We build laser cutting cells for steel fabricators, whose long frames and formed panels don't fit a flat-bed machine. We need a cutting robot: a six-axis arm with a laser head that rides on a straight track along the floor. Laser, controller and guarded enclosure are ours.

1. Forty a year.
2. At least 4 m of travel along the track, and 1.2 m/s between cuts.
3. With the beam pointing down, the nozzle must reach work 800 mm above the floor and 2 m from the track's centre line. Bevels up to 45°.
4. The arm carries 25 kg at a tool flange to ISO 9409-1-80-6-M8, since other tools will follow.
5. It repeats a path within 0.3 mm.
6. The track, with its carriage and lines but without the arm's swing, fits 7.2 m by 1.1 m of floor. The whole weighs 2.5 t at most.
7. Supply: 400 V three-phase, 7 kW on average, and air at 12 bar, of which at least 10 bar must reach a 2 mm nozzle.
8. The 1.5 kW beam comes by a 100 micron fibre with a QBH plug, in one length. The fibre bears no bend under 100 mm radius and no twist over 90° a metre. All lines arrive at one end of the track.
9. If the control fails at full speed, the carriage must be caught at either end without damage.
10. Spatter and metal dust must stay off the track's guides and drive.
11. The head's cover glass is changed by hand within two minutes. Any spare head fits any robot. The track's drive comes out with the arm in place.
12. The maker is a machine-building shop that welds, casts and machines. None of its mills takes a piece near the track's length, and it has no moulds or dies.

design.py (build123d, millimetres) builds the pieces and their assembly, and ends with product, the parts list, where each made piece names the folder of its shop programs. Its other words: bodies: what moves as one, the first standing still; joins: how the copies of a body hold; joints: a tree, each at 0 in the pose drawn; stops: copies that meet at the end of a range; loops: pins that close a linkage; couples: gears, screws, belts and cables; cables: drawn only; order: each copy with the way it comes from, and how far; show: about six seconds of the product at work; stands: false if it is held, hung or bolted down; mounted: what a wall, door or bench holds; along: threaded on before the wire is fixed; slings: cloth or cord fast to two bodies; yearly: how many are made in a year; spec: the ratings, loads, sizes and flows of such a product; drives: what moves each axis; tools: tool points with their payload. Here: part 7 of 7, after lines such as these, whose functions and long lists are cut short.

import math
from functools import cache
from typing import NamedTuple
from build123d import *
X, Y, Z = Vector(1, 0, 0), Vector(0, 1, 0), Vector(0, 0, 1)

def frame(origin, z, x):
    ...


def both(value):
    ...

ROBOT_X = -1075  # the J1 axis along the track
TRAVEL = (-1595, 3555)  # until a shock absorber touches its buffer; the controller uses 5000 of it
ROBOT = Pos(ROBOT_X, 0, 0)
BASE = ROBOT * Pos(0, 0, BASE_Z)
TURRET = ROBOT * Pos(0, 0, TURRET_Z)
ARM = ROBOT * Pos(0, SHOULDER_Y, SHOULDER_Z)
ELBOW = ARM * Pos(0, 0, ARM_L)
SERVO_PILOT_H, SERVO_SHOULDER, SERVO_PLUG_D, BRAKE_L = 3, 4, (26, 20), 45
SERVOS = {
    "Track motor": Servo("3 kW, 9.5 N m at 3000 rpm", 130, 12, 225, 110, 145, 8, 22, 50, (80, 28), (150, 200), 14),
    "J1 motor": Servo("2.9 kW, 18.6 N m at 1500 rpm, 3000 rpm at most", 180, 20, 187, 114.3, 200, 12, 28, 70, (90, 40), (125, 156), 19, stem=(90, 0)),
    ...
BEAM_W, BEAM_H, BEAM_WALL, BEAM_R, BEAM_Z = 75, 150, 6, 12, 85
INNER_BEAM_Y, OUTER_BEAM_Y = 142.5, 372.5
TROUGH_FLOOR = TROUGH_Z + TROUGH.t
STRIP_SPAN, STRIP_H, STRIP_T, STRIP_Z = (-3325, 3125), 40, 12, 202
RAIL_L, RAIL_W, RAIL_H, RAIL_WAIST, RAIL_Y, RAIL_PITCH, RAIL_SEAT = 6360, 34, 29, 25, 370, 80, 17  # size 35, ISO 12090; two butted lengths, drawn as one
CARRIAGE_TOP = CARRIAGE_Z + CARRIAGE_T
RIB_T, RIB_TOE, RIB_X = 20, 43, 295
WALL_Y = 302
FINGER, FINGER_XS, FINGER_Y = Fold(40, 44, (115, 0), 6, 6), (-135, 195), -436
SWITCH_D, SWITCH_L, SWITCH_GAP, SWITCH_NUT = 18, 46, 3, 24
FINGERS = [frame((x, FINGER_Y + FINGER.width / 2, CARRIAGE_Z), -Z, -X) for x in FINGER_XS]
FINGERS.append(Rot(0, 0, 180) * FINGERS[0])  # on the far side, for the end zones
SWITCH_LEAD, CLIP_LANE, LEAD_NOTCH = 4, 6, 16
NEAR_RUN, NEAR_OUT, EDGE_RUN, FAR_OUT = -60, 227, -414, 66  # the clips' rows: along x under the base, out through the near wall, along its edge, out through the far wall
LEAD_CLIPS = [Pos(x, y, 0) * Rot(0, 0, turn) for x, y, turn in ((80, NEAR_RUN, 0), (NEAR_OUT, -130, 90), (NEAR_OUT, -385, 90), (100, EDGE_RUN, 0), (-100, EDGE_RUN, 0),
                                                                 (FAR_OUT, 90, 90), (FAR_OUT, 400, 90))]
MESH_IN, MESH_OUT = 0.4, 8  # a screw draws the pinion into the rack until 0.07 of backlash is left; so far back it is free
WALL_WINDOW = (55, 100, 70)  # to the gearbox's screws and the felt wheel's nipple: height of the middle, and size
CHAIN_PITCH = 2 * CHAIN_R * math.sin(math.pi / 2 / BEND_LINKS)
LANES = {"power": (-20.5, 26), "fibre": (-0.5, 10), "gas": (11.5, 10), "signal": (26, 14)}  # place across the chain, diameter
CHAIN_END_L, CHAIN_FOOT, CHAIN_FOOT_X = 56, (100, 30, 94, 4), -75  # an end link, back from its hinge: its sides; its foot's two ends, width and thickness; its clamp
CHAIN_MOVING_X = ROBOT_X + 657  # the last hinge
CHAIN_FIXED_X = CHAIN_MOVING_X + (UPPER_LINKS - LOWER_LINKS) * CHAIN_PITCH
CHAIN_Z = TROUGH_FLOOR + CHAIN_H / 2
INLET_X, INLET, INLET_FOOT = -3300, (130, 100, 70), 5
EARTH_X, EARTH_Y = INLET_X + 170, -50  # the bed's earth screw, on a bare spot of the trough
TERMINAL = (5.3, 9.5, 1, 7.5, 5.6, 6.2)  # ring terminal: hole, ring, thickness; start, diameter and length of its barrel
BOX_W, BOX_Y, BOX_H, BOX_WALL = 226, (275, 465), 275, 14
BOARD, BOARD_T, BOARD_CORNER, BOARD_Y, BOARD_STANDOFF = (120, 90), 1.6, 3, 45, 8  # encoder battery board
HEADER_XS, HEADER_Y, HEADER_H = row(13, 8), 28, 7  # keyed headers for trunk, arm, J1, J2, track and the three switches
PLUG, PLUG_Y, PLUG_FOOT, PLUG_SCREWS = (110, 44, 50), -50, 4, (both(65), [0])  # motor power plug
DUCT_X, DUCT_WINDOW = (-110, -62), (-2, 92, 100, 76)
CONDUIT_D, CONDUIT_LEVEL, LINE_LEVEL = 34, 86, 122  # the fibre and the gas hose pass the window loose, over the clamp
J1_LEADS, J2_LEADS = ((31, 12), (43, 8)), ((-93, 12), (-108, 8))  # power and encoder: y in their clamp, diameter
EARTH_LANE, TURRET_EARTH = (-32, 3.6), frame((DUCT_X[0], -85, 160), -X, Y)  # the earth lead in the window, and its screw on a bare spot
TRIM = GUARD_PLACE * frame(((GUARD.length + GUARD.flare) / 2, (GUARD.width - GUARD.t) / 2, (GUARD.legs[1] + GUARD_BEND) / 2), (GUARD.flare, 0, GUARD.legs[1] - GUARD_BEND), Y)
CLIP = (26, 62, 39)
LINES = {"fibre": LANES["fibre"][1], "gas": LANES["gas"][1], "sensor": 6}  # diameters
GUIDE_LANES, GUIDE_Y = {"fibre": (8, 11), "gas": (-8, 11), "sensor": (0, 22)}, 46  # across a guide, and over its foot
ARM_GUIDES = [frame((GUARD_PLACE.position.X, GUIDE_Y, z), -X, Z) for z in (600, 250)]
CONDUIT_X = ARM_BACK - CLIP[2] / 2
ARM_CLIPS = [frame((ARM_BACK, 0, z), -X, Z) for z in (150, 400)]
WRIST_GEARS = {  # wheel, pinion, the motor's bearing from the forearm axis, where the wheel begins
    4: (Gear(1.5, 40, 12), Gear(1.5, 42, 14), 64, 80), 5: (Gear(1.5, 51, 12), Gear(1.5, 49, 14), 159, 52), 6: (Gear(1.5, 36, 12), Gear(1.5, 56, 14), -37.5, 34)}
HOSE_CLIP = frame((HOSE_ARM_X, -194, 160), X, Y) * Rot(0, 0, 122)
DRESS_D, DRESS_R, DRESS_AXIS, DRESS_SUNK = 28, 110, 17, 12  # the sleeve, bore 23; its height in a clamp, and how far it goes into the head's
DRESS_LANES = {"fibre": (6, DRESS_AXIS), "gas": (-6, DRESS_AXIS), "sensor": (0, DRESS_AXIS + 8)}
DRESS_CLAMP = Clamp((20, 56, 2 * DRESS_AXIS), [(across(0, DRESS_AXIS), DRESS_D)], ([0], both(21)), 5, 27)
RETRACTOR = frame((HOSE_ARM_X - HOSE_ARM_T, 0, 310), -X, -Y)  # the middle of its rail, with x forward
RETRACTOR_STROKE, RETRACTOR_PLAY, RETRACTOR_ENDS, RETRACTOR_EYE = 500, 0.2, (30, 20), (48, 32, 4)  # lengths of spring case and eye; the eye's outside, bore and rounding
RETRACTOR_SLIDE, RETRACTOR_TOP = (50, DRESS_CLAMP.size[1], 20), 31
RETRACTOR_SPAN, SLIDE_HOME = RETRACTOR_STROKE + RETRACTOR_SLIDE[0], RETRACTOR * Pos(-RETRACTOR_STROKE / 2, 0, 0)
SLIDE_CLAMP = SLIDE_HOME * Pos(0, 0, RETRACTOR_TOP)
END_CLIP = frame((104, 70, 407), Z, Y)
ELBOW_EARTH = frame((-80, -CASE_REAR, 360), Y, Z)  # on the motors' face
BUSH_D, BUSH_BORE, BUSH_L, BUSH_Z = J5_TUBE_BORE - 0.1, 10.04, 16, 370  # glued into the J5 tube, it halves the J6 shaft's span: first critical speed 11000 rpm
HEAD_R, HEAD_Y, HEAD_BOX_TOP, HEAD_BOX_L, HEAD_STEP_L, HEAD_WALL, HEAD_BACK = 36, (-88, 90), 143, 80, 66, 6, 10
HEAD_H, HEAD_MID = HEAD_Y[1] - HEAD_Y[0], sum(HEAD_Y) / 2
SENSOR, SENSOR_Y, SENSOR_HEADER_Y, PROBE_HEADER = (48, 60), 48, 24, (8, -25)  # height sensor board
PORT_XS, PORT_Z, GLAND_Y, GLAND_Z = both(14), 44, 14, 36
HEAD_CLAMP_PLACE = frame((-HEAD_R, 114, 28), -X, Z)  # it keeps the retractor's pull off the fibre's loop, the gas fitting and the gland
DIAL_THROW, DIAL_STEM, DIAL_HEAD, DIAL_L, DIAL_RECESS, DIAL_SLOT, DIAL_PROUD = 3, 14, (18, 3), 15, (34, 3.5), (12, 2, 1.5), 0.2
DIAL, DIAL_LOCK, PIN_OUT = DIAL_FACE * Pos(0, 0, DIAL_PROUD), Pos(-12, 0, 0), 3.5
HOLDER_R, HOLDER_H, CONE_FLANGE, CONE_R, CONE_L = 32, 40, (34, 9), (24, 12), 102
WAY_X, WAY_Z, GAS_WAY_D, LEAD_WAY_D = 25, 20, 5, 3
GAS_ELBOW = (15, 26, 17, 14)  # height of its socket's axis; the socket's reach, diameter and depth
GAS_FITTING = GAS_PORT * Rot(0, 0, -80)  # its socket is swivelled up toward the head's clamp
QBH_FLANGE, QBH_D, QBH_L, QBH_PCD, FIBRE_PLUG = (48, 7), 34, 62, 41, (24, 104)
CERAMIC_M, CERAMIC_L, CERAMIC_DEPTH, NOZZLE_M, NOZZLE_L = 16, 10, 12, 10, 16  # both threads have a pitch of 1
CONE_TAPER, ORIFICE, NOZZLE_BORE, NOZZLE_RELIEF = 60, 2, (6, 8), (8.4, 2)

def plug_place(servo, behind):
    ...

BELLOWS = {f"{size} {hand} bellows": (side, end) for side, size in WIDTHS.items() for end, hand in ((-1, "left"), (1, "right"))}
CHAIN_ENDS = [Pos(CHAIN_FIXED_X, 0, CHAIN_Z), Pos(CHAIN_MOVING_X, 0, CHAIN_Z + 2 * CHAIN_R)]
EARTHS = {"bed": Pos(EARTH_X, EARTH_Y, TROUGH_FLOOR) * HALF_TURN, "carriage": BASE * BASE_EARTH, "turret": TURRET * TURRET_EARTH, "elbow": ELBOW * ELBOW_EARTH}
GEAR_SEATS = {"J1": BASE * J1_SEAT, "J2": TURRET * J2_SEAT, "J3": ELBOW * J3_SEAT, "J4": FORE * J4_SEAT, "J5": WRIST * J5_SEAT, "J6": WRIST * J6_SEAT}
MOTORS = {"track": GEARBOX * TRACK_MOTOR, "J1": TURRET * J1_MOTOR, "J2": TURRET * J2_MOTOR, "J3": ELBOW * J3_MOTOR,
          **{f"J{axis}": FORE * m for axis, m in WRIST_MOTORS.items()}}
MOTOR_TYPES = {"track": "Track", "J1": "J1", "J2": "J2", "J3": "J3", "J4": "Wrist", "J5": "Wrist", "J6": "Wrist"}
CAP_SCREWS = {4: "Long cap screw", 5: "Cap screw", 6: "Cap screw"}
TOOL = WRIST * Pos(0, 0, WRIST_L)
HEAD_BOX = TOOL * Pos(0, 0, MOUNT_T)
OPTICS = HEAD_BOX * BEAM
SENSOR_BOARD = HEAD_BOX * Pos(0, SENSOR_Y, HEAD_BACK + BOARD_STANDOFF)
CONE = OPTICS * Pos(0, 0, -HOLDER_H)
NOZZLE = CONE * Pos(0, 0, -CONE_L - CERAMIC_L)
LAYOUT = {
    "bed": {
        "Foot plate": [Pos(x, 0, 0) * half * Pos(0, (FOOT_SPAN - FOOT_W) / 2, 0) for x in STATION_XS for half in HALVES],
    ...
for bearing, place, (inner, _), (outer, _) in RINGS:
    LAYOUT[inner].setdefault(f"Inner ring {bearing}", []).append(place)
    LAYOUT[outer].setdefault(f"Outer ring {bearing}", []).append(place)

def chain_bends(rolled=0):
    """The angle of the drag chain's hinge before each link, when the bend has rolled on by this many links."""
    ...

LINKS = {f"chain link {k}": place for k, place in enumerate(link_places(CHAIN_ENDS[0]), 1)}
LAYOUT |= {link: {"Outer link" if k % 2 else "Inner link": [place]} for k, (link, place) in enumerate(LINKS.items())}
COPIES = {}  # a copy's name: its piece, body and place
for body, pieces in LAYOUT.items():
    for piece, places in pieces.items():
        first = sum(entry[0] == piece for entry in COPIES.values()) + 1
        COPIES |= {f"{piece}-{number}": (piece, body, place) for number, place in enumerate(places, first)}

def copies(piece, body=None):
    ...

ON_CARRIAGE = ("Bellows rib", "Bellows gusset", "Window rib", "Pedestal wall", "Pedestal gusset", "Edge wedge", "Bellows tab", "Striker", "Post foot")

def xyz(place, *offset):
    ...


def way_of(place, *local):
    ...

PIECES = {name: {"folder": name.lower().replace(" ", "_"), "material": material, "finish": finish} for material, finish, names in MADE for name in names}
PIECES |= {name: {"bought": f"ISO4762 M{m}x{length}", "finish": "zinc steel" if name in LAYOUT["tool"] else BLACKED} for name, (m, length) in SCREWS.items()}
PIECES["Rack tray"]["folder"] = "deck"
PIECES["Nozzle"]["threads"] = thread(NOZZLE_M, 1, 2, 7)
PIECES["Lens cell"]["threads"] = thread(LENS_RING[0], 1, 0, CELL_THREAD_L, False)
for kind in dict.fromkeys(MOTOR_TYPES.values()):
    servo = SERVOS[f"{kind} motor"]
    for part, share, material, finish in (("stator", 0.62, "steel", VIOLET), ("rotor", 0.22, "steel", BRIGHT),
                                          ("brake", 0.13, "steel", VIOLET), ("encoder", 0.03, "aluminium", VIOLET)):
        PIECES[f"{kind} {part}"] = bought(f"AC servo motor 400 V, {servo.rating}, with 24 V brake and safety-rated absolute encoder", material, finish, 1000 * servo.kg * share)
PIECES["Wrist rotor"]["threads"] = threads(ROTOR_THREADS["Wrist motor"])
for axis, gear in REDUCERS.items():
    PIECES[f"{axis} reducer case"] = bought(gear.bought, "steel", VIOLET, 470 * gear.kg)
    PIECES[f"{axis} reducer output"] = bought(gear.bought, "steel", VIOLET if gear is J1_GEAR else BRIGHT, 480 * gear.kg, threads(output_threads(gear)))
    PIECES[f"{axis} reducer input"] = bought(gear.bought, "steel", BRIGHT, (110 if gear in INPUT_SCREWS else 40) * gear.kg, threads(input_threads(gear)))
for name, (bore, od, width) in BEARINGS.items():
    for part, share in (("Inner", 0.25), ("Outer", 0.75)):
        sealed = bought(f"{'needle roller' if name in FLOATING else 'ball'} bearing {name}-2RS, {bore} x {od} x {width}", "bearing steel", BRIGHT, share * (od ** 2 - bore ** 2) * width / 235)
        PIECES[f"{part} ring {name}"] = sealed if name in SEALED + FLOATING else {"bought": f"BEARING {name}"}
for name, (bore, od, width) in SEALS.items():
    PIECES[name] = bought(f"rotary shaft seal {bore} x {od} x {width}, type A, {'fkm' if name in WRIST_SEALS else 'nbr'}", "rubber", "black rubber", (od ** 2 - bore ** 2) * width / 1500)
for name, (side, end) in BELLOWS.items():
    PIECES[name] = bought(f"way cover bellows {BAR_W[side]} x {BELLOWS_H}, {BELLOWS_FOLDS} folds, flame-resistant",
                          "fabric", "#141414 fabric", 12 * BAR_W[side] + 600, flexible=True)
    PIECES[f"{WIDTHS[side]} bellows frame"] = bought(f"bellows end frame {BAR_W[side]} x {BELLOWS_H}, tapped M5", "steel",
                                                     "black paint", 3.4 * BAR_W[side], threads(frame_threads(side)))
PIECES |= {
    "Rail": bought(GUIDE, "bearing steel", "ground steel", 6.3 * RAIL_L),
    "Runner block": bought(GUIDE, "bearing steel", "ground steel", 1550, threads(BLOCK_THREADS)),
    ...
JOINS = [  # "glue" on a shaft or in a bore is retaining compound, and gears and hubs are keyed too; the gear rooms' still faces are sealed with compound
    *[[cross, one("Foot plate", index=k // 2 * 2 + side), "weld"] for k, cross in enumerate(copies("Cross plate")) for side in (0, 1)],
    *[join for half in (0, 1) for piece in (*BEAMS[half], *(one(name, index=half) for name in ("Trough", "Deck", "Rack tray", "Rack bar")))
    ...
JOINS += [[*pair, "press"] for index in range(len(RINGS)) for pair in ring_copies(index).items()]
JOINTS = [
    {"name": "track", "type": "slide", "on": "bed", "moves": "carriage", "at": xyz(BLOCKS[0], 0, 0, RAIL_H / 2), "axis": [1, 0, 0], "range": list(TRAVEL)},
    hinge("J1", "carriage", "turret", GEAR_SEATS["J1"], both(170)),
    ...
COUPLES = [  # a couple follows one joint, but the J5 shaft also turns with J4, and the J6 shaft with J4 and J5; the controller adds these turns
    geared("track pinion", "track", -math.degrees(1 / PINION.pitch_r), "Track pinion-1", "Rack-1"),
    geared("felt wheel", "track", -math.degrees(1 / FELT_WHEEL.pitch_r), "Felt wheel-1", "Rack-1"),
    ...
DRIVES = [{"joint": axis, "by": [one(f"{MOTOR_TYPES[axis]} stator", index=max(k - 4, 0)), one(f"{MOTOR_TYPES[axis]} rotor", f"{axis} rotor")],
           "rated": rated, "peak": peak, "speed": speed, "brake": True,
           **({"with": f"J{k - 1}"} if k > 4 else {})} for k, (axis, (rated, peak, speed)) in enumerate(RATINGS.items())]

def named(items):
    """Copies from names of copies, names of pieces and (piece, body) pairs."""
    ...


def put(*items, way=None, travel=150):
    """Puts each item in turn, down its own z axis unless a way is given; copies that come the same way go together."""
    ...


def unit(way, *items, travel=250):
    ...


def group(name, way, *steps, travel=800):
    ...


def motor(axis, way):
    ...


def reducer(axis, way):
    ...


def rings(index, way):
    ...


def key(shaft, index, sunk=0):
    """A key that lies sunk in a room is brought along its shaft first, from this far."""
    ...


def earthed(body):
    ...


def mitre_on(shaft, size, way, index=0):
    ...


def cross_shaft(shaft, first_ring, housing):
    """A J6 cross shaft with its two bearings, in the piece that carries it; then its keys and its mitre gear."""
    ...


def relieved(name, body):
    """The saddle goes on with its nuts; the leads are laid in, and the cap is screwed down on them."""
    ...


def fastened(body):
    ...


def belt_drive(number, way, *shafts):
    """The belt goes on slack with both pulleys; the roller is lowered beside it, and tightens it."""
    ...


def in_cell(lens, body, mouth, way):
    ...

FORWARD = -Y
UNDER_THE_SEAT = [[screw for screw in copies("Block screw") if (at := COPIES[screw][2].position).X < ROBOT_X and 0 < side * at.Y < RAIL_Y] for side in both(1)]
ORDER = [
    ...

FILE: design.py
    {"put": named(["Rail seat", "Rack seat"]), "in_place": "poured"}, *put("Rail", "Rail screw", "Rack", "Rack screw"),
    *put(*copies("Runner block")[::-1], way=-X, travel=RAIL_L / 2),
    *group("carriage", Z, put("Carriage plate", *ON_CARRIAGE, "Robot plate", "Post", "Post gusset", way=Z), put("Shelf gusset", way=Y),
           put("Chain shelf", "Switch bracket", "Switch bracket screw"), put("Grease nipple-1", travel=20),
           put("Right skirt", way=-Z), put(*copies("Skirt screw")[9:], travel=20),
           group("felt wheel", -Z, put("Felt axle"), put("Felt wheel"), travel=100)),
    *[{"put": names, "path": [[0, 0, 45], [0, side * 150, 0]]} for side, names in zip(both(1), UNDER_THE_SEAT)],
    *unit(Z, *(screw for screw in copies("Block screw") if screw not in sum(UNDER_THE_SEAT, [])), travel=45),
    *put("Proximity switch", *copies("Grease nipple", "carriage")[1:]),
    group("track drive", Z, unit(Z, "Gearbox case", "Gearbox output", "Gearbox input"), put("Track pinion", "Pinion cap", "Pinion screw", way=-Z),
          motor("track", -X), put("Track motor screw"))[0], {"put": ["@track drive"], "path": [[0, MESH_OUT, 0], [-2 * RIB_X, 0, 0]]},
    *put("Draw screw", "Gearbox screw"), {"put": ["Lead clip-2"], "path": [[0, 0, 20], xyz(Pos(-LEAD_CLIPS[1].position)), [0, 0, 150]]},
    *put(*(clip for clip in copies("Lead clip") if clip != "Lead clip-2")), *put("Clip screw"), *put("Shock absorber", travel=200), *put("Absorber screw"),
    *put("Wide end plate-1", "Narrow end plate-1", way=X), *put("Wide end plate-2", "Narrow end plate-2", way=-X), *put("End plate screw"),
    *put("Wide bellows frame", "Narrow bellows frame", way=Z), *put("Bellows screw", "Rib screw"), *put(*BELLOWS, way=Z),
    *put("Side skirt", travel=60), *put("Left skirt", way=-X, travel=30), *put(*copies("Skirt screw")[:9], travel=20),
    *put("Bracket foot", "Buffer bracket", "Bracket rib", way=Z), *put("Bracket screw", "Track buffer", "Buffer nut", "Inlet"),
    *unit(Z, "End link", "Inner link", "Outer link", travel=600), *put("Trunk clamp"), *unit(Z, "Chain screw"),
    *put("Inlet screw"), *earthed("bed"),
    *put("Base dowel", "Base", "Base screw", "Stop block", "Stop screw", ("Axis buffer", "carriage")), *earthed("carriage"),
    *group("box cover", Y, put("Box cover", ("Standoff", "carriage"), "Battery board", ("Board screw", "carriage"), "Power plug", "Plug screw"),
           put("Long standoff"), relieved("Board", "carriage")),
    *put("Hatch", ("Cover screw", "carriage")),
    *reducer("J1", Z), *put("J1 case screw", "Centre gear", "Centre gear screw", "Sleeve seal"),
    *group("turret", Z, put("Turret"), put("Cable sleeve", way=-Z), put("Dog", "Dog screw"),
           group("J1 pinion", Z, put("J1 pinion", "Sealing cap"), rings(12, Z), travel=200), put("J1 seal", way=Z),
           put("J2 seal", way=X), put(("Grease nipple", "turret"), ("Drain plug", "turret"))), *put("Turret screw"),
    *relieved("Window", "turret"), *put("Lead clamp", "Lead clamp screw"), *earthed("turret"),
    *put("Harness hood", way=Z), *put("Hood screw"),
    *motor("J1", Z), *put("J1 motor screw", "Tail plate", ("Cover screw", "turret")),
    *reducer("J2", -X), *put("J2 case screw"), *motor("J2", X), *put("J2 motor screw"),
    *group("lower arm", -X, put("Lower arm", ("Axis buffer", "lower arm"))), *put("Hip screw"),
    *group("elbow", X, put("Elbow housing"), put("J3 seal", way=X), put(("Grease nipple", "elbow"), ("Drain plug", "elbow"), "Breather"),
           reducer("J3", -X), put("J3 case screw"), motor("J3", X), put("J3 motor screw"),
           put("Spacer tube", "Hose arm", way=-X), put("Hose arm screw")), *put("Knuckle screw"),
    *group("forearm", FORWARD, put("Forearm", "Forearm plug"),
           group("J4 drive", FORWARD, reducer("J4", FORWARD), put("Input hub", way=Y), put("Hub screw"), group("J4 tube", Y, put("J4 tube"), key("J4 tube", 1))),
           put(("Wrist case screw", "elbow")), rings(0, Y), key("J4 tube", 0, -40), put("J4 seal"),
           group("J4 wheel", Y, put("J4 wheel"), rings(1, Y)), put("Wrist adapter", "Adapter screw"),
           group("J4 idler", Y, put("Idler post"), group("idler and bearings", Y, put("J4 idler"), rings(14, FORWARD), rings(13, Y)), fastened("elbow")),
           group("J5 tube", FORWARD, put("J5 tube"), put("Steady bush", way=Y, travel=BUSH_Z), put("J6 seal"), unit(FORWARD, "Needle cup", "Needle cage")),
           rings(3, FORWARD), put("J5 seal"), key("J5 tube", 0), mitre_on("J5 tube", "Large", FORWARD, 1), group("J5 wheel", Y, put("J5 wheel"), rings(2, Y)),
           group("J6 shaft", FORWARD, put("J6 shaft"), mitre_on("J6 shaft", "Small", FORWARD, 1)),
           key("J6 shaft", 0), put("J6 wheel", way=Y)),
    *put("Forearm screw"),
    *[step for axis in WRIST_GEARS for step in group(f"J{axis} motor", Y, motor(f"J{axis}", Y), put(f"J{axis} pinion", ("Shaft cap", f"J{axis} rotor"), (CAP_SCREWS[axis], f"J{axis} rotor")))],
    *put("Wrist motor screw"), *earthed("elbow"),
    *group("wrist housing", FORWARD, put("Wrist housing", "Side dowel", ("Drain plug", "wrist")),
           group("J5 cross shaft", X, put("J5 cross shaft"), rings(4, X), mitre_on("J5 cross shaft", "Large", X)),
           rings(5, -X), key("J5 cross shaft", 1)),
    *put("Wrist flange screw"), *reducer("J5", -X), *put(("Wrist case screw", "wrist")), *put("Tilt body", way=X), *put("Tilt screw"),
    *group("J6 drive", FORWARD, reducer("J6", FORWARD), put("J6 stub", way=Y), put("Stub screw"), rings(11, Y),
           mitre_on("J6 stub", "Small", Y)), *put("J6 case screw"),
    *group("trunnion", X, cross_shaft("J6 pivot shaft", 8, "Trunnion lid")), *put("Lid screw"),
    *group("side arm", X, cross_shaft("J6 cross shaft", 6, "Side arm")), *put("Side arm screw"), *put("Trunnion seal", way=X), *rings(10, X),
    *put("Belt case", "Belt case screw", ("Grease nipple", "wrist"), ("Grease nipple", "tilt"), ("Drain plug", "tilt")),
    *belt_drive(1, -X, "J5 cross shaft", "J5 input"), *belt_drive(2, X, "J6 cross shaft", "J6 pivot shaft"),
    *put("Belt cover", "Belt cover screw", "Tool flange", "Flange screw", "Tool dowel", "Head mount", "Mount screw"),
    *put("Head dowel"),

    *group("head", FORWARD, put("Head box", ("Standoff", "tool"), "Sensor board", ("Board screw", "tool"), "Port cap", "Gland", "Purge plug"),
           group("optics", FORWARD, put("Head body", "Gas fitting"), in_cell("Collimating lens", "collimator", Z, -Z),
                 group("focus dial", -X, put("Focus dial", "Focus pin")), put("Lock washer", "Lock screw"),
                 group("lens holder", -Z, put("Lens holder", "Gas ring"), in_cell("Focusing lens", "tool", -Z, Z), put("Centring screw")),
                 put("Cone ring", "Nozzle cone", way=-Z), put("Cone screw"), put("Ceramic ring", "Nozzle", way=-Z), put("Fibre socket", "Socket screw")),
           put("Side screw", "Head clamp", ("Dress screw", "tool"))),
    *put("Head screw", "Fibre plug"), *group("drawer", Y, put("Glass drawer", "Cover glass", "Glass ring", way=-Z), travel=60), *put("Drawer screw"),
    *group("socket plate", X, put("Socket plate"), put("Socket guard", way=X), travel=150), *put("Socket plate screw", "Tool socket"),
    *group("canopy", X, put("Canopy"), put(("Weld nut", "elbow"), travel=20), travel=150),
    *put(("Cover screw", "elbow"), "Conduit clamp", "Conduit guide", "End clamp", "Clamp screw", travel=80),
    *group("guard", -X, put("Arm guard", ("Weld nut", "lower arm")), put("Edge trim", way=way_of(TRIM, 0, -1, 0), travel=30), travel=150),
    *put(("Cover screw", "lower arm"), "Line guide", "Guide screw"),
    *unit(-X, "Retractor rail", "Retractor slide"), *put("Retractor screw", "Dress clamp", ("Dress screw", "retractor slide"))]


def route(radius, *stretches):
    """Points along the corners of stretches (body, frame, corner, ...), which are rounded to this radius."""
    corners = [(body, Vector(xyz(place, *p))) for body, place, *points in stretches for p in points]
    ways = [(b - a).normalized() for (_, a), (_, b) in zip(corners, corners[1:])]
    spots = [(*corners[0], ways[0])]
    for (body, at), before, after in zip(corners[1:], ways, ways[1:]):
        run = radius * math.tan(math.radians(before.get_angle(after)) / 2)
        spots += [(body, at - before * run, before), (body, at + after * run, after)] if run > 1 else [(body, at, after)]
    spots.append((*corners[-1], ways[-1]))
    return [[body, [round(v, 1) for v in at], [round(v, 3) for v in way]] for body, at, way in spots]


def lead(d, *stretches, radius=0, then=(), finish="black rubber"):
    """A cable; unless a radius is given, it is bent at a little over three diameters."""
    return {"d": d, "finish": finish, "through": [*route(radius or 3.3 * d, *stretches), *then]}


def plug_tip(axis, index, within):
    """Where a cable meets a motor's power plug (0) or its encoder plug (1), in the frame of the link."""
    servo = SERVOS[f"{MOTOR_TYPES[axis]} motor"]
    return xyz(within.inverse() * MOTORS[axis] * plug_place(servo, servo.plugs[index]), 0, 0, servo.stem[0])


PLUG_FACE, BOARD_FACE = BOX_Y[1] - PLUG[2], BOX_Y[1] - BOARD_STANDOFF - BOARD_T - HEADER_H
PLUG_LEVEL, BOARD_LEVEL = BOX_H / 2 + PLUG_Y, BOX_H / 2 + BOARD_Y - HEADER_Y
SHELF_LEVEL, WINDOW_LEVEL = CHAIN_ENDS[1].position.Z, 403
CONDUIT_Z, CONDUIT_START, CONDUIT_END, CONDUIT_RISE = END_CLIP.position.Z + CLIP[2] / 2, 310, 125, 10  # it rises so far off the J1 axis
FIBRE_R = 130  # the fibre's bends; it bears 100
LINE_RISE, LINE_APART, SLACK_LEVEL = 34, 6, 345  # the fibre and the gas hose rise through J1 side by side, and lie in a loop on the carriage plate


def from_plug(x, z, *corners):
    return "carriage", BASE, (x, PLUG_FACE, PLUG_LEVEL + z), *corners


def from_board(header, level, *corners):
    """From a header of the battery board through its clamp, down to this level in the tunnel."""
    x = -HEADER_XS[header]
    return "carriage", BASE, (x, BOARD_FACE, BOARD_LEVEL), (x, 385, BOARD_LEVEL), (x, 320, level), *corners


def from_conduit(k, *corners):
    """The k-th of ten leads round the earth lead, out of the conduit's end and across behind the wrist motors."""
    x, _, z = xyz(frame((END_CLIP.position.X, 0, CONDUIT_Z), Y, X) * Rot(0, 0, 36 * k), 10.5 * (k > 0), 0, 0)
    y = CONDUIT_END + 42 + x - END_CLIP.position.X
    return "elbow", ELBOW, (x, CONDUIT_END, z), (x, y, z), (corners[0][0], y, z), *corners


def on_hose_arm(along):
    return xyz(HOSE_CLIP, along, 0, CLIP[2] / 2)


def through_chain(lane):
    """Through every link of the drag chain, and along the trough to the inlet."""
    y, d = LANES[lane]
    floor, inlet, clamp = TROUGH_FLOOR + d / 2 + 0.5, INLET_X + INLET[0] / 2, CHAIN_FIXED_X + CHAIN_FOOT_X
    return [*[[link, xyz(place, CHAIN_PITCH / 2, y, 0), way_of(place, -1, 0, 0)] for link, place in reversed(LINKS.items())],
            *route(FIBRE_R, ("bed", Pos(), (clamp, y, CHAIN_Z), (clamp - 75, y, CHAIN_Z), (clamp - 275, y, floor),
                             (inlet + 285, y, floor), (inlet + 85, y, CHAIN_Z), (inlet, y, CHAIN_Z)))]


def to_shelf(lane, x, *corners):
    """Across the pedestal, and up at this x to the clamp of the drag chain's moving end."""
    return "carriage", ROBOT, *corners, *[(at, LANES[lane][0], SHELF_LEVEL) for at in (x, CHAIN_MOVING_X + CHAIN_FOOT_X - ROBOT_X)]


def trunk(lane, start, x, *corners):
    return lead(LANES[lane][1], start, to_shelf(lane, x, *corners), then=through_chain(lane))


def along_sleeve(y=0, z=DRESS_AXIS):
    """From the head's clamp, in a slack bow beside the wrist and through the retractor's eye to its slide, at this place in the clamps."""
    head, bow, end = HEAD_BOX * HEAD_CLAMP_PLACE * Pos(0, y, z), Pos(DRESS_AXIS - z, 0, y) * ELBOW, -DRESS_CLAMP.size[0] / 2
    return route(DRESS_R, ("tool", head, (end + DRESS_SUNK, 0, 0), (-DRESS_LEAD, 0, 0)), ("elbow", bow, *DRESS_BOW),
                 ("elbow", ELBOW * RETRACTOR, *[(RETRACTOR_SPAN / 2 + x, y, RETRACTOR_TOP + z) for x in (DRESS_LEAD, 0)]),
                 ("retractor slide", ELBOW * SLIDE_CLAMP, (end, y, z)))


def dressed(lane, radius, head, *beyond):
    """One of the head's lines: with bends of this radius to its clamp, through the sleeve, in a free loop behind the elbow, and down the lower arm's guides."""
    (y, z), guided = DRESS_LANES[lane], GUIDE_LANES[lane]
    return [*route(radius, head, ("tool", HEAD_BOX * HEAD_CLAMP_PLACE, (LINE_LEADS[lane], y, z), (0, y, z)))[:-1], *along_sleeve(y, z),
            *route(FIBRE_R, ("retractor slide", ELBOW * SLIDE_CLAMP, (0, y, z), (-STORE_LEAD - y, y, z)),
                   ("elbow", ELBOW * Pos(STORE), (DRESS_AXIS - z, y, -y)),
                   ("lower arm", ARM * ARM_GUIDES[0], (STORE_LEAD - y / 2, *guided), (0, *guided)), ("lower arm", ARM * ARM_GUIDES[1], (0, *guided)), *beyond)[1:]]


def supply(lane, radius, head):
    """The fibre or the gas hose, in one length from the head to the inlet: down the arm, loose through J1, and round the pedestal."""
    y, (x, track, _) = GUIDE_LANES[lane][0], xyz(ARM_GUIDES[0], 0, *GUIDE_LANES[lane])
    side = math.copysign(LINE_APART, y)
    wide = 2 * FIBRE_R + LINE_APART - side
    way = dressed(lane, radius, head, ("lower arm", ARM, (x, track, y / 2 - 110)),
                  ("turret", TURRET, (x - LINE_APART - side, side, LINE_LEVEL), (LINE_RISE, side, LINE_LEVEL)),
                  to_shelf(lane, 400 - side, *[(*at, SLACK_LEVEL) for at in ((LINE_RISE, side), (LINE_RISE - wide, side), (LINE_RISE - wide, wide + LINE_APART))],
                           (50, wide + LINE_APART, 375), (205, 178 - 1.2 * side, WINDOW_LEVEL), (400 - side, 178 - 1.2 * side, WINDOW_LEVEL)))
    return {"d": LINES[lane], "finish": "black rubber", "through": way + through_chain(lane)}


def track_lead(index, d, start):
    x, y, z = plug_tip("track", index, ROBOT)
    return lead(d, start, ("carriage", ROBOT, (start[-1][0], start[-1][1], z + 20 * index), (x, y + 60 + 20 * index, z), (x, y, z)))


def j1_lead(index, start):
    (x, rise, _), (_, tip, z), (y, d) = start[-1], plug_tip("J1", index, TURRET), J1_LEADS[index]
    side = -184 + 20 * index
    return lead(d, start, ("turret", TURRET, (x, rise, CONDUIT_LEVEL + 16 * index), *[(DUCT_X[1], y, CONDUIT_LEVEL)] * index, (side, y, CONDUIT_LEVEL),
                           (side, 150, 96 + 36 * index), (side, tip - 24, z), (-SERVO_PLUG_D[index] / 2, tip - 24, z)))


def j2_lead(index, start):
    (x, y, _), (tip_x, tip_y, z), (lane, d) = start[-1], plug_tip("J2", index, TURRET), J2_LEADS[index]
    wall = DUCT_X[1] + 11
    return lead(d, start, ("turret", TURRET, (x, y, 66), (x - 30, -78, 108), (wall, lane, 170 + 15 * index), (wall, lane, z - 30 * index),
                           (tip_x, -120, z - 10 * index), (tip_x, tip_y, z)))


def j3_lead(index, d):
    x, y, z = plug_tip("J3", index, ELBOW)
    down, forward, level = -22 + 10 * index, 98 - 12 * index, 143 + 9 * index
    return lead(d, from_conduit(1 + index, (down, 190, 350), (down, 190, level), (-10, forward, level), (0, forward, 45 - 14 * index),
                                *[(20, 160, 31)] * index, (x - 5, y - 3, z - 2)))


def wrist_lead(axis, index, d):
    x, y, z = plug_tip(f"J{axis}", index, ELBOW)
    return lead(d, from_conduit(2 * axis - 5 + index, ({4: -70, 5: -172, 6: -196}[axis] - 10 * index, y, z), (x, y, z)))


def switch_lead(index, drop, *corners):
    """From the board down onto the carriage plate, along these corners under its clips, out over a window's sill, and over the plate's edge to a switch."""
    header, finger, level = 5 + index, FINGERS[index].position, CARRIAGE_TOP + SWITCH_LEAD / 2
    side, sill = math.copysign(1, finger.Y), CARRIAGE_TOP + WALL_WINDOW[0] - WALL_WINDOW[2] / 2 + SWITCH_LEAD
    end = side * (OUTER_BEAM_Y + BEAM_W / 2 + STRIP_T + SWITCH_GAP + SWITCH_L)
    inside, outside = ([(x, y, level) for x, y in corners if (abs(y) > WALL_Y) == out] for out in (False, True))
    over = [(inside[-1][0], side * (WALL_Y + run), z) for run, z in ((-45, level), (-15, sill), (15, sill), (45, level))]
    return lead(SWITCH_LEAD, from_board(header, 130, (-HEADER_XS[header], 230, 130), (*drop, 60)),
                ("carriage", ROBOT, (*drop, level), *inside, *over, *outside, ((outside or over)[-1][0], end + side * 15, level),
                 (finger.X, end + side * 15, STRIP_Z), (finger.X, end, STRIP_Z)))


def earth_lead(body, *stretches):
    _, _, t, start, barrel, length = TERMINAL
    return lead(round(barrel - 2 * t, 1), *stretches, (body, EARTHS[body], *[(x, 0, barrel / 2 + 0.1) for x in (5 * length, start + 1)]), finish="green yellow plastic")


FIBRE_TOP, FIBRE_LOOP = HEAD_H + QBH_L + FIBRE_PLUG[1], 165
LOOP_WAY, LOOP_LEAN = Vector(0.28, -0.96, -0.12), Vector(-80, 60, 12)  # most of a turn of a helix: toward its middle, and its lead
LOOP = [tuple(LOOP_WAY * FIBRE_LOOP * (1 - math.cos(a := math.radians(turn))) + Z * (FIBRE_TOP - 16 + FIBRE_LOOP * math.sin(a)) + LOOP_LEAN * (turn / 360) ** 2)
        for turn in range(15, 300, 15)]
HOSE_R, SENSOR_R, LINE_LEADS = 42, 20, {"fibre": 56, "gas": 53, "sensor": 42}  # on the head: bends, and each line's last corner before the clamp
DRESS_LEAD, DRESS_BOW = 80, [(-330, -830, 285), (-352, -540, 280)]  # the sleeve's corners: beyond clamp and eye, and about J3
STORE_LEAD, STORE = 120, (-565, 490, 45)  # the loop that feeds the retractor's stroke: its corners beyond slide and guide, and about J3
LEFT_LANE, RIGHT_LANE, FAR_LANE = (NEAR_OUT - CLIP_LANE, NEAR_RUN - CLIP_LANE), (NEAR_OUT + CLIP_LANE, NEAR_RUN + CLIP_LANE), FAR_OUT + CLIP_LANE
CABLES = [
    trunk("power", from_plug(-40, 0, (-40, 300, PLUG_LEVEL), (-45, 60, 70)), 450, (-45, 50, 365), (200, 100, 360), (330, 100, 360), (445, 0, 360)),
    trunk("signal", from_board(0, 120, (60, 230, 110), (65, 95, 90)), 480, (65, 95, 390), (230, 145, 375), (340, 145, 375), (470, 60, 375)),
    track_lead(0, 12, from_plug(-10, -10, (-10, 250, 60), (-15, 90, 45))),
    track_lead(1, 8, from_board(4, 115, (-40, 230, 115), (-90, 20, 100))),
    switch_lead(0, (-65, LEFT_LANE[1]), LEFT_LANE, *[(x, EDGE_RUN - CLIP_LANE) for x in (LEFT_LANE[0], FINGER_XS[0])]),
    switch_lead(1, (-75, RIGHT_LANE[1]), RIGHT_LANE), switch_lead(2, (-85, 60), (FAR_LANE, 60)),
    j1_lead(0, from_plug(-18, 9, (-10, 31, 92))), j1_lead(1, from_board(2, 125, (7, 34, 105))),
    j2_lead(0, from_plug(-2, 9, (-17, 100, 66), (-10, -28, 40))), j2_lead(1, from_board(3, 112, (10, 200, 93), (-17, 70, 44), (7, -32, 18))),
    lead(18, from_plug(33, -6, (33, CONDUIT_START, PLUG_LEVEL - 6))),
    lead(10, ("carriage", BASE, *[(-HEADER_XS[1], y, z) for y, z in ((BOARD_FACE, BOARD_LEVEL), (390, BOARD_LEVEL), (345, PLUG_LEVEL + 10),
                                                                     (CONDUIT_START, PLUG_LEVEL + 10))])),
    lead(CONDUIT_D, ("elbow", ELBOW, *[(END_CLIP.position.X, y, CONDUIT_Z) for y in (CONDUIT_END, -100)], (CONDUIT_X, -25, 421), on_hose_arm(112), on_hose_arm(-85)),
         ("lower arm", ARM, *[(CONDUIT_X, 0, z) for z in (650, *(c.position.Z for c in ARM_CLIPS[::-1]), -110)]),
         ("turret", TURRET, (CONDUIT_X, 0, CONDUIT_LEVEL), (CONDUIT_RISE, 0, CONDUIT_LEVEL)),
         ("carriage", BASE, (CONDUIT_RISE, 0, 48), (CONDUIT_RISE, 160, 48), (30, 270, PLUG_LEVEL), (31, CONDUIT_START, PLUG_LEVEL))),
    j3_lead(0, 9), j3_lead(1, 5), *[wrist_lead(axis, index, d) for axis in WRIST_GEARS for index, d in enumerate((7, 5))],
    *[lead(5, from_conduit(k, (x, 172, level), (113, 100, level), (113, 46, z), (116, 8, z)))
      for k, x, level, z in ((9, -4, 270, 206), (10, 3, 280, 254))],
    {"d": LINES["sensor"], "finish": "black rubber",
     "through": dressed("sensor", SENSOR_R, ("tool", HEAD_BOX, *[(0, SENSOR_Y + SENSOR_HEADER_Y, z) for z in (HEAD_BACK + BOARD_STANDOFF + BOARD_T + HEADER_H, 60)],
                                             (0, 33, 60), (0, GLAND_Y, GLAND_Z), (-64, GLAND_Y, GLAND_Z)),
                        ("lower arm", ARM * ARM_GUIDES[1], (-150, *GUIDE_LANES["sensor"])), ("lower arm", ARM, (CONDUIT_X, 0, 0)))},
    lead(1.2, ("tool", SENSOR_BOARD, (*PROBE_HEADER, BOARD_T + HEADER_H), (*PROBE_HEADER, 30)),
         ("tool", OPTICS, (WAY_X, 48, WAY_Z), (WAY_X, 0, WAY_Z)),
         ("tool", CONE, (WAY_X, 0, 0), (10.5, 0, 10.5 - WAY_X), (6.8, 0, -CONE_TAPER), (6.8, 0, 9 - CONE_L))),
    supply("gas", HOSE_R, ("tool", OPTICS * GAS_FITTING, *[(x, 0, GAS_ELBOW[0]) for x in (GAS_ELBOW[1] - GAS_ELBOW[3], 52)])),
    supply("fibre", FIBRE_R, ("tool", OPTICS, (0, 0, FIBRE_TOP), *LOOP)),
    earth_lead("bed", ("bed", Pos(), *[(INLET_X + INLET[0] / 2 + run, EARTH_Y + 10, CHAIN_Z) for run in (0, 30)])),
    earth_lead("carriage", from_plug(48, 12, (48, PLUG_FACE - 35, PLUG_LEVEL + 12))),
    earth_lead("turret", from_plug(-27, -12, (-27, 250, 55), (-28, -24, 55)),
               ("turret", TURRET, (-28, -24, 55), *[(x, EARTH_LANE[0], CONDUIT_LEVEL) for x in (-55, -155)], (-155, EARTH_LANE[0], 150))),
    earth_lead("elbow", from_conduit(0, (ELBOW_EARTH.position.X, 30, 412))),
    {"d": DRESS_D, "finish": "#141414 plastic", "through": along_sleeve()}]

CUT = {0: (0, 0, 0, 0, 0, 0), 6: (0, -40, -10, 0, -50, 0), 16: (0, -40, -10, 0, -50, 0), 19: (-20, -40, -14, -42, -55, 45),
       22: (-35, -30, -26, 0, -56, 0), 31: (35, -40, -10, 0, -50, 0), 38: (0, 0, 0, 0, 0, 0)}


def show_step(step):
    before, after = max(k for k in CUT if k < step), min(k for k in CUT if k >= step)
    share, rolled = (1 - math.cos(math.pi * (step - before) / (after - before))) / 2, min(step, max(CUT) - step)
    arm = {axis: round(a + share * (b - a), 1) for axis, a, b in zip(GEAR_SEATS, CUT[before], CUT[after])}
    chain = {link: now - drawn for link, now, drawn in zip(LINKS, chain_bends(rolled), chain_bends())}
    return {"move": {"track": round(2 * CHAIN_PITCH * rolled, 3), **arm, **chain}, "seconds": 0.16, "steady": True}


product = {
    "name": "Seven-axis laser cutting robot on a floor track",
    "yearly": 40,
    "pieces": PIECES,
    "bodies": {body: [name for name, entry in COPIES.items() if entry[1] == body] for body in LAYOUT},
    "joins": JOINS,
    "joints": JOINTS,
    "loops": [{"between": [[*LINKS][-1], "carriage"], "at": xyz(CHAIN_ENDS[1]), "axis": [0, 1, 0]},
              {"between": ["collimator", "focus dial"], "type": "slot", "at": xyz(OPTICS * DIAL, DIAL_THROW, 0, 1 - DIAL_L - PIN_OUT),
               "axis": way_of(OPTICS * DIAL), "along": way_of(OPTICS, 0, 1, 0)}],
    "stops": [{"joint": "track", "at": TRAVEL[1], "between": ["Shock absorber-1", "Track buffer-1"]},
              {"joint": "track", "at": TRAVEL[0], "between": ["Shock absorber-2", "Track buffer-2"]},
              *[{"joint": "retractor", "at": at, "between": ["Retractor slide-1", "Retractor rail-1"]} for at in (0, RETRACTOR_STROKE)]],
    "couples": COUPLES,
    "drives": DRIVES,
    "tools": [{"on": "Tool flange-1", "at": xyz(TOOL), "payload_kg": 25}],
    "slings": [[f"{piece}-1", "bed", "carriage"] for piece in BELLOWS],  # the bellows fold in pleats
    # Rails, all from the controller's cabinet, which holds their breakers and fuses, through the inlet and the drag chain's two trunks:
    #   400 V three-phase from seven servo drives, 35 A a contact: power trunk to the plug in the base's box;
    #   earth: 4 mm2 from the inlet to a screw of its own on the bed, and from the plug to one each on base, turret and elbow; one core in each motor's cable;
    #   24 V 6 A for the brakes, two cores in each motor's power cable; the stop circuit in the cabinet drops it and the drives' enable;
    #   24 V 1.5 A for sensors: signal trunk to the battery board, which makes 5 V 2 A for the encoders; its lithium cell keeps their turn counts.
    # Track, J1, J2: a 12 mm power and brake cable (4 x 2.5 mm2, 11 A rated and 33 A peak at J2) from the plug, an 8 mm encoder cable from the battery board.
    # J3 (4 x 1.5 mm2, 14 A peak), J4 to J6 (4 x 0.75 mm2, 7 A peak) and their encoders: through the 34 mm slit conduit, from the same plug and board.
    # Two overtravel switches and the end zones' switch: 4 mm leads to the battery board, which passes both outputs of each on to the stop circuit.
    # Height sensor board and tool sockets: 24 V leads through the conduit, whose bore of 29 is half full; the sensor's leaves its slit on the J2 axis.
    # The nozzle: a coaxial lead, bonded to the cone's wall, whose screen the sensor board drives as a guard.
    # The fibre and the gas hose, 10 x 8, are held only at the head and on the drag chain. They have 2 m between the turret's window and the chain,
    # so J1's twist is 87 degrees a metre, of the 90 that the fibre bears, even if none of it goes up the arm.
    # They run on through the inlet to the laser and the gas valve.
    # The leads inside the conduit are not drawn
    "cables": CABLES,
    "order": ORDER,
    "show": [show_step(step) for step in range(1, max(CUT) + 1)],
    "spec": {"grams": 2250000, "volts": 400, "watts": 7000,
             "flows": [{"of": "air", "bar": 12, "in": xyz(OPTICS * GAS_FITTING, GAS_ELBOW[1] - 5, 0, GAS_ELBOW[0]), "out": xyz(NOZZLE, 0, 0, 1 - NOZZLE_L), "bore": ORIFICE - 0.5}]},
    "stands": False,  # it is anchored in a laser cell, whose walls and interlocked doors are its guard
    "mounted": copies("Foot plate")}  # the floor's anchors and the levelling screws are left out
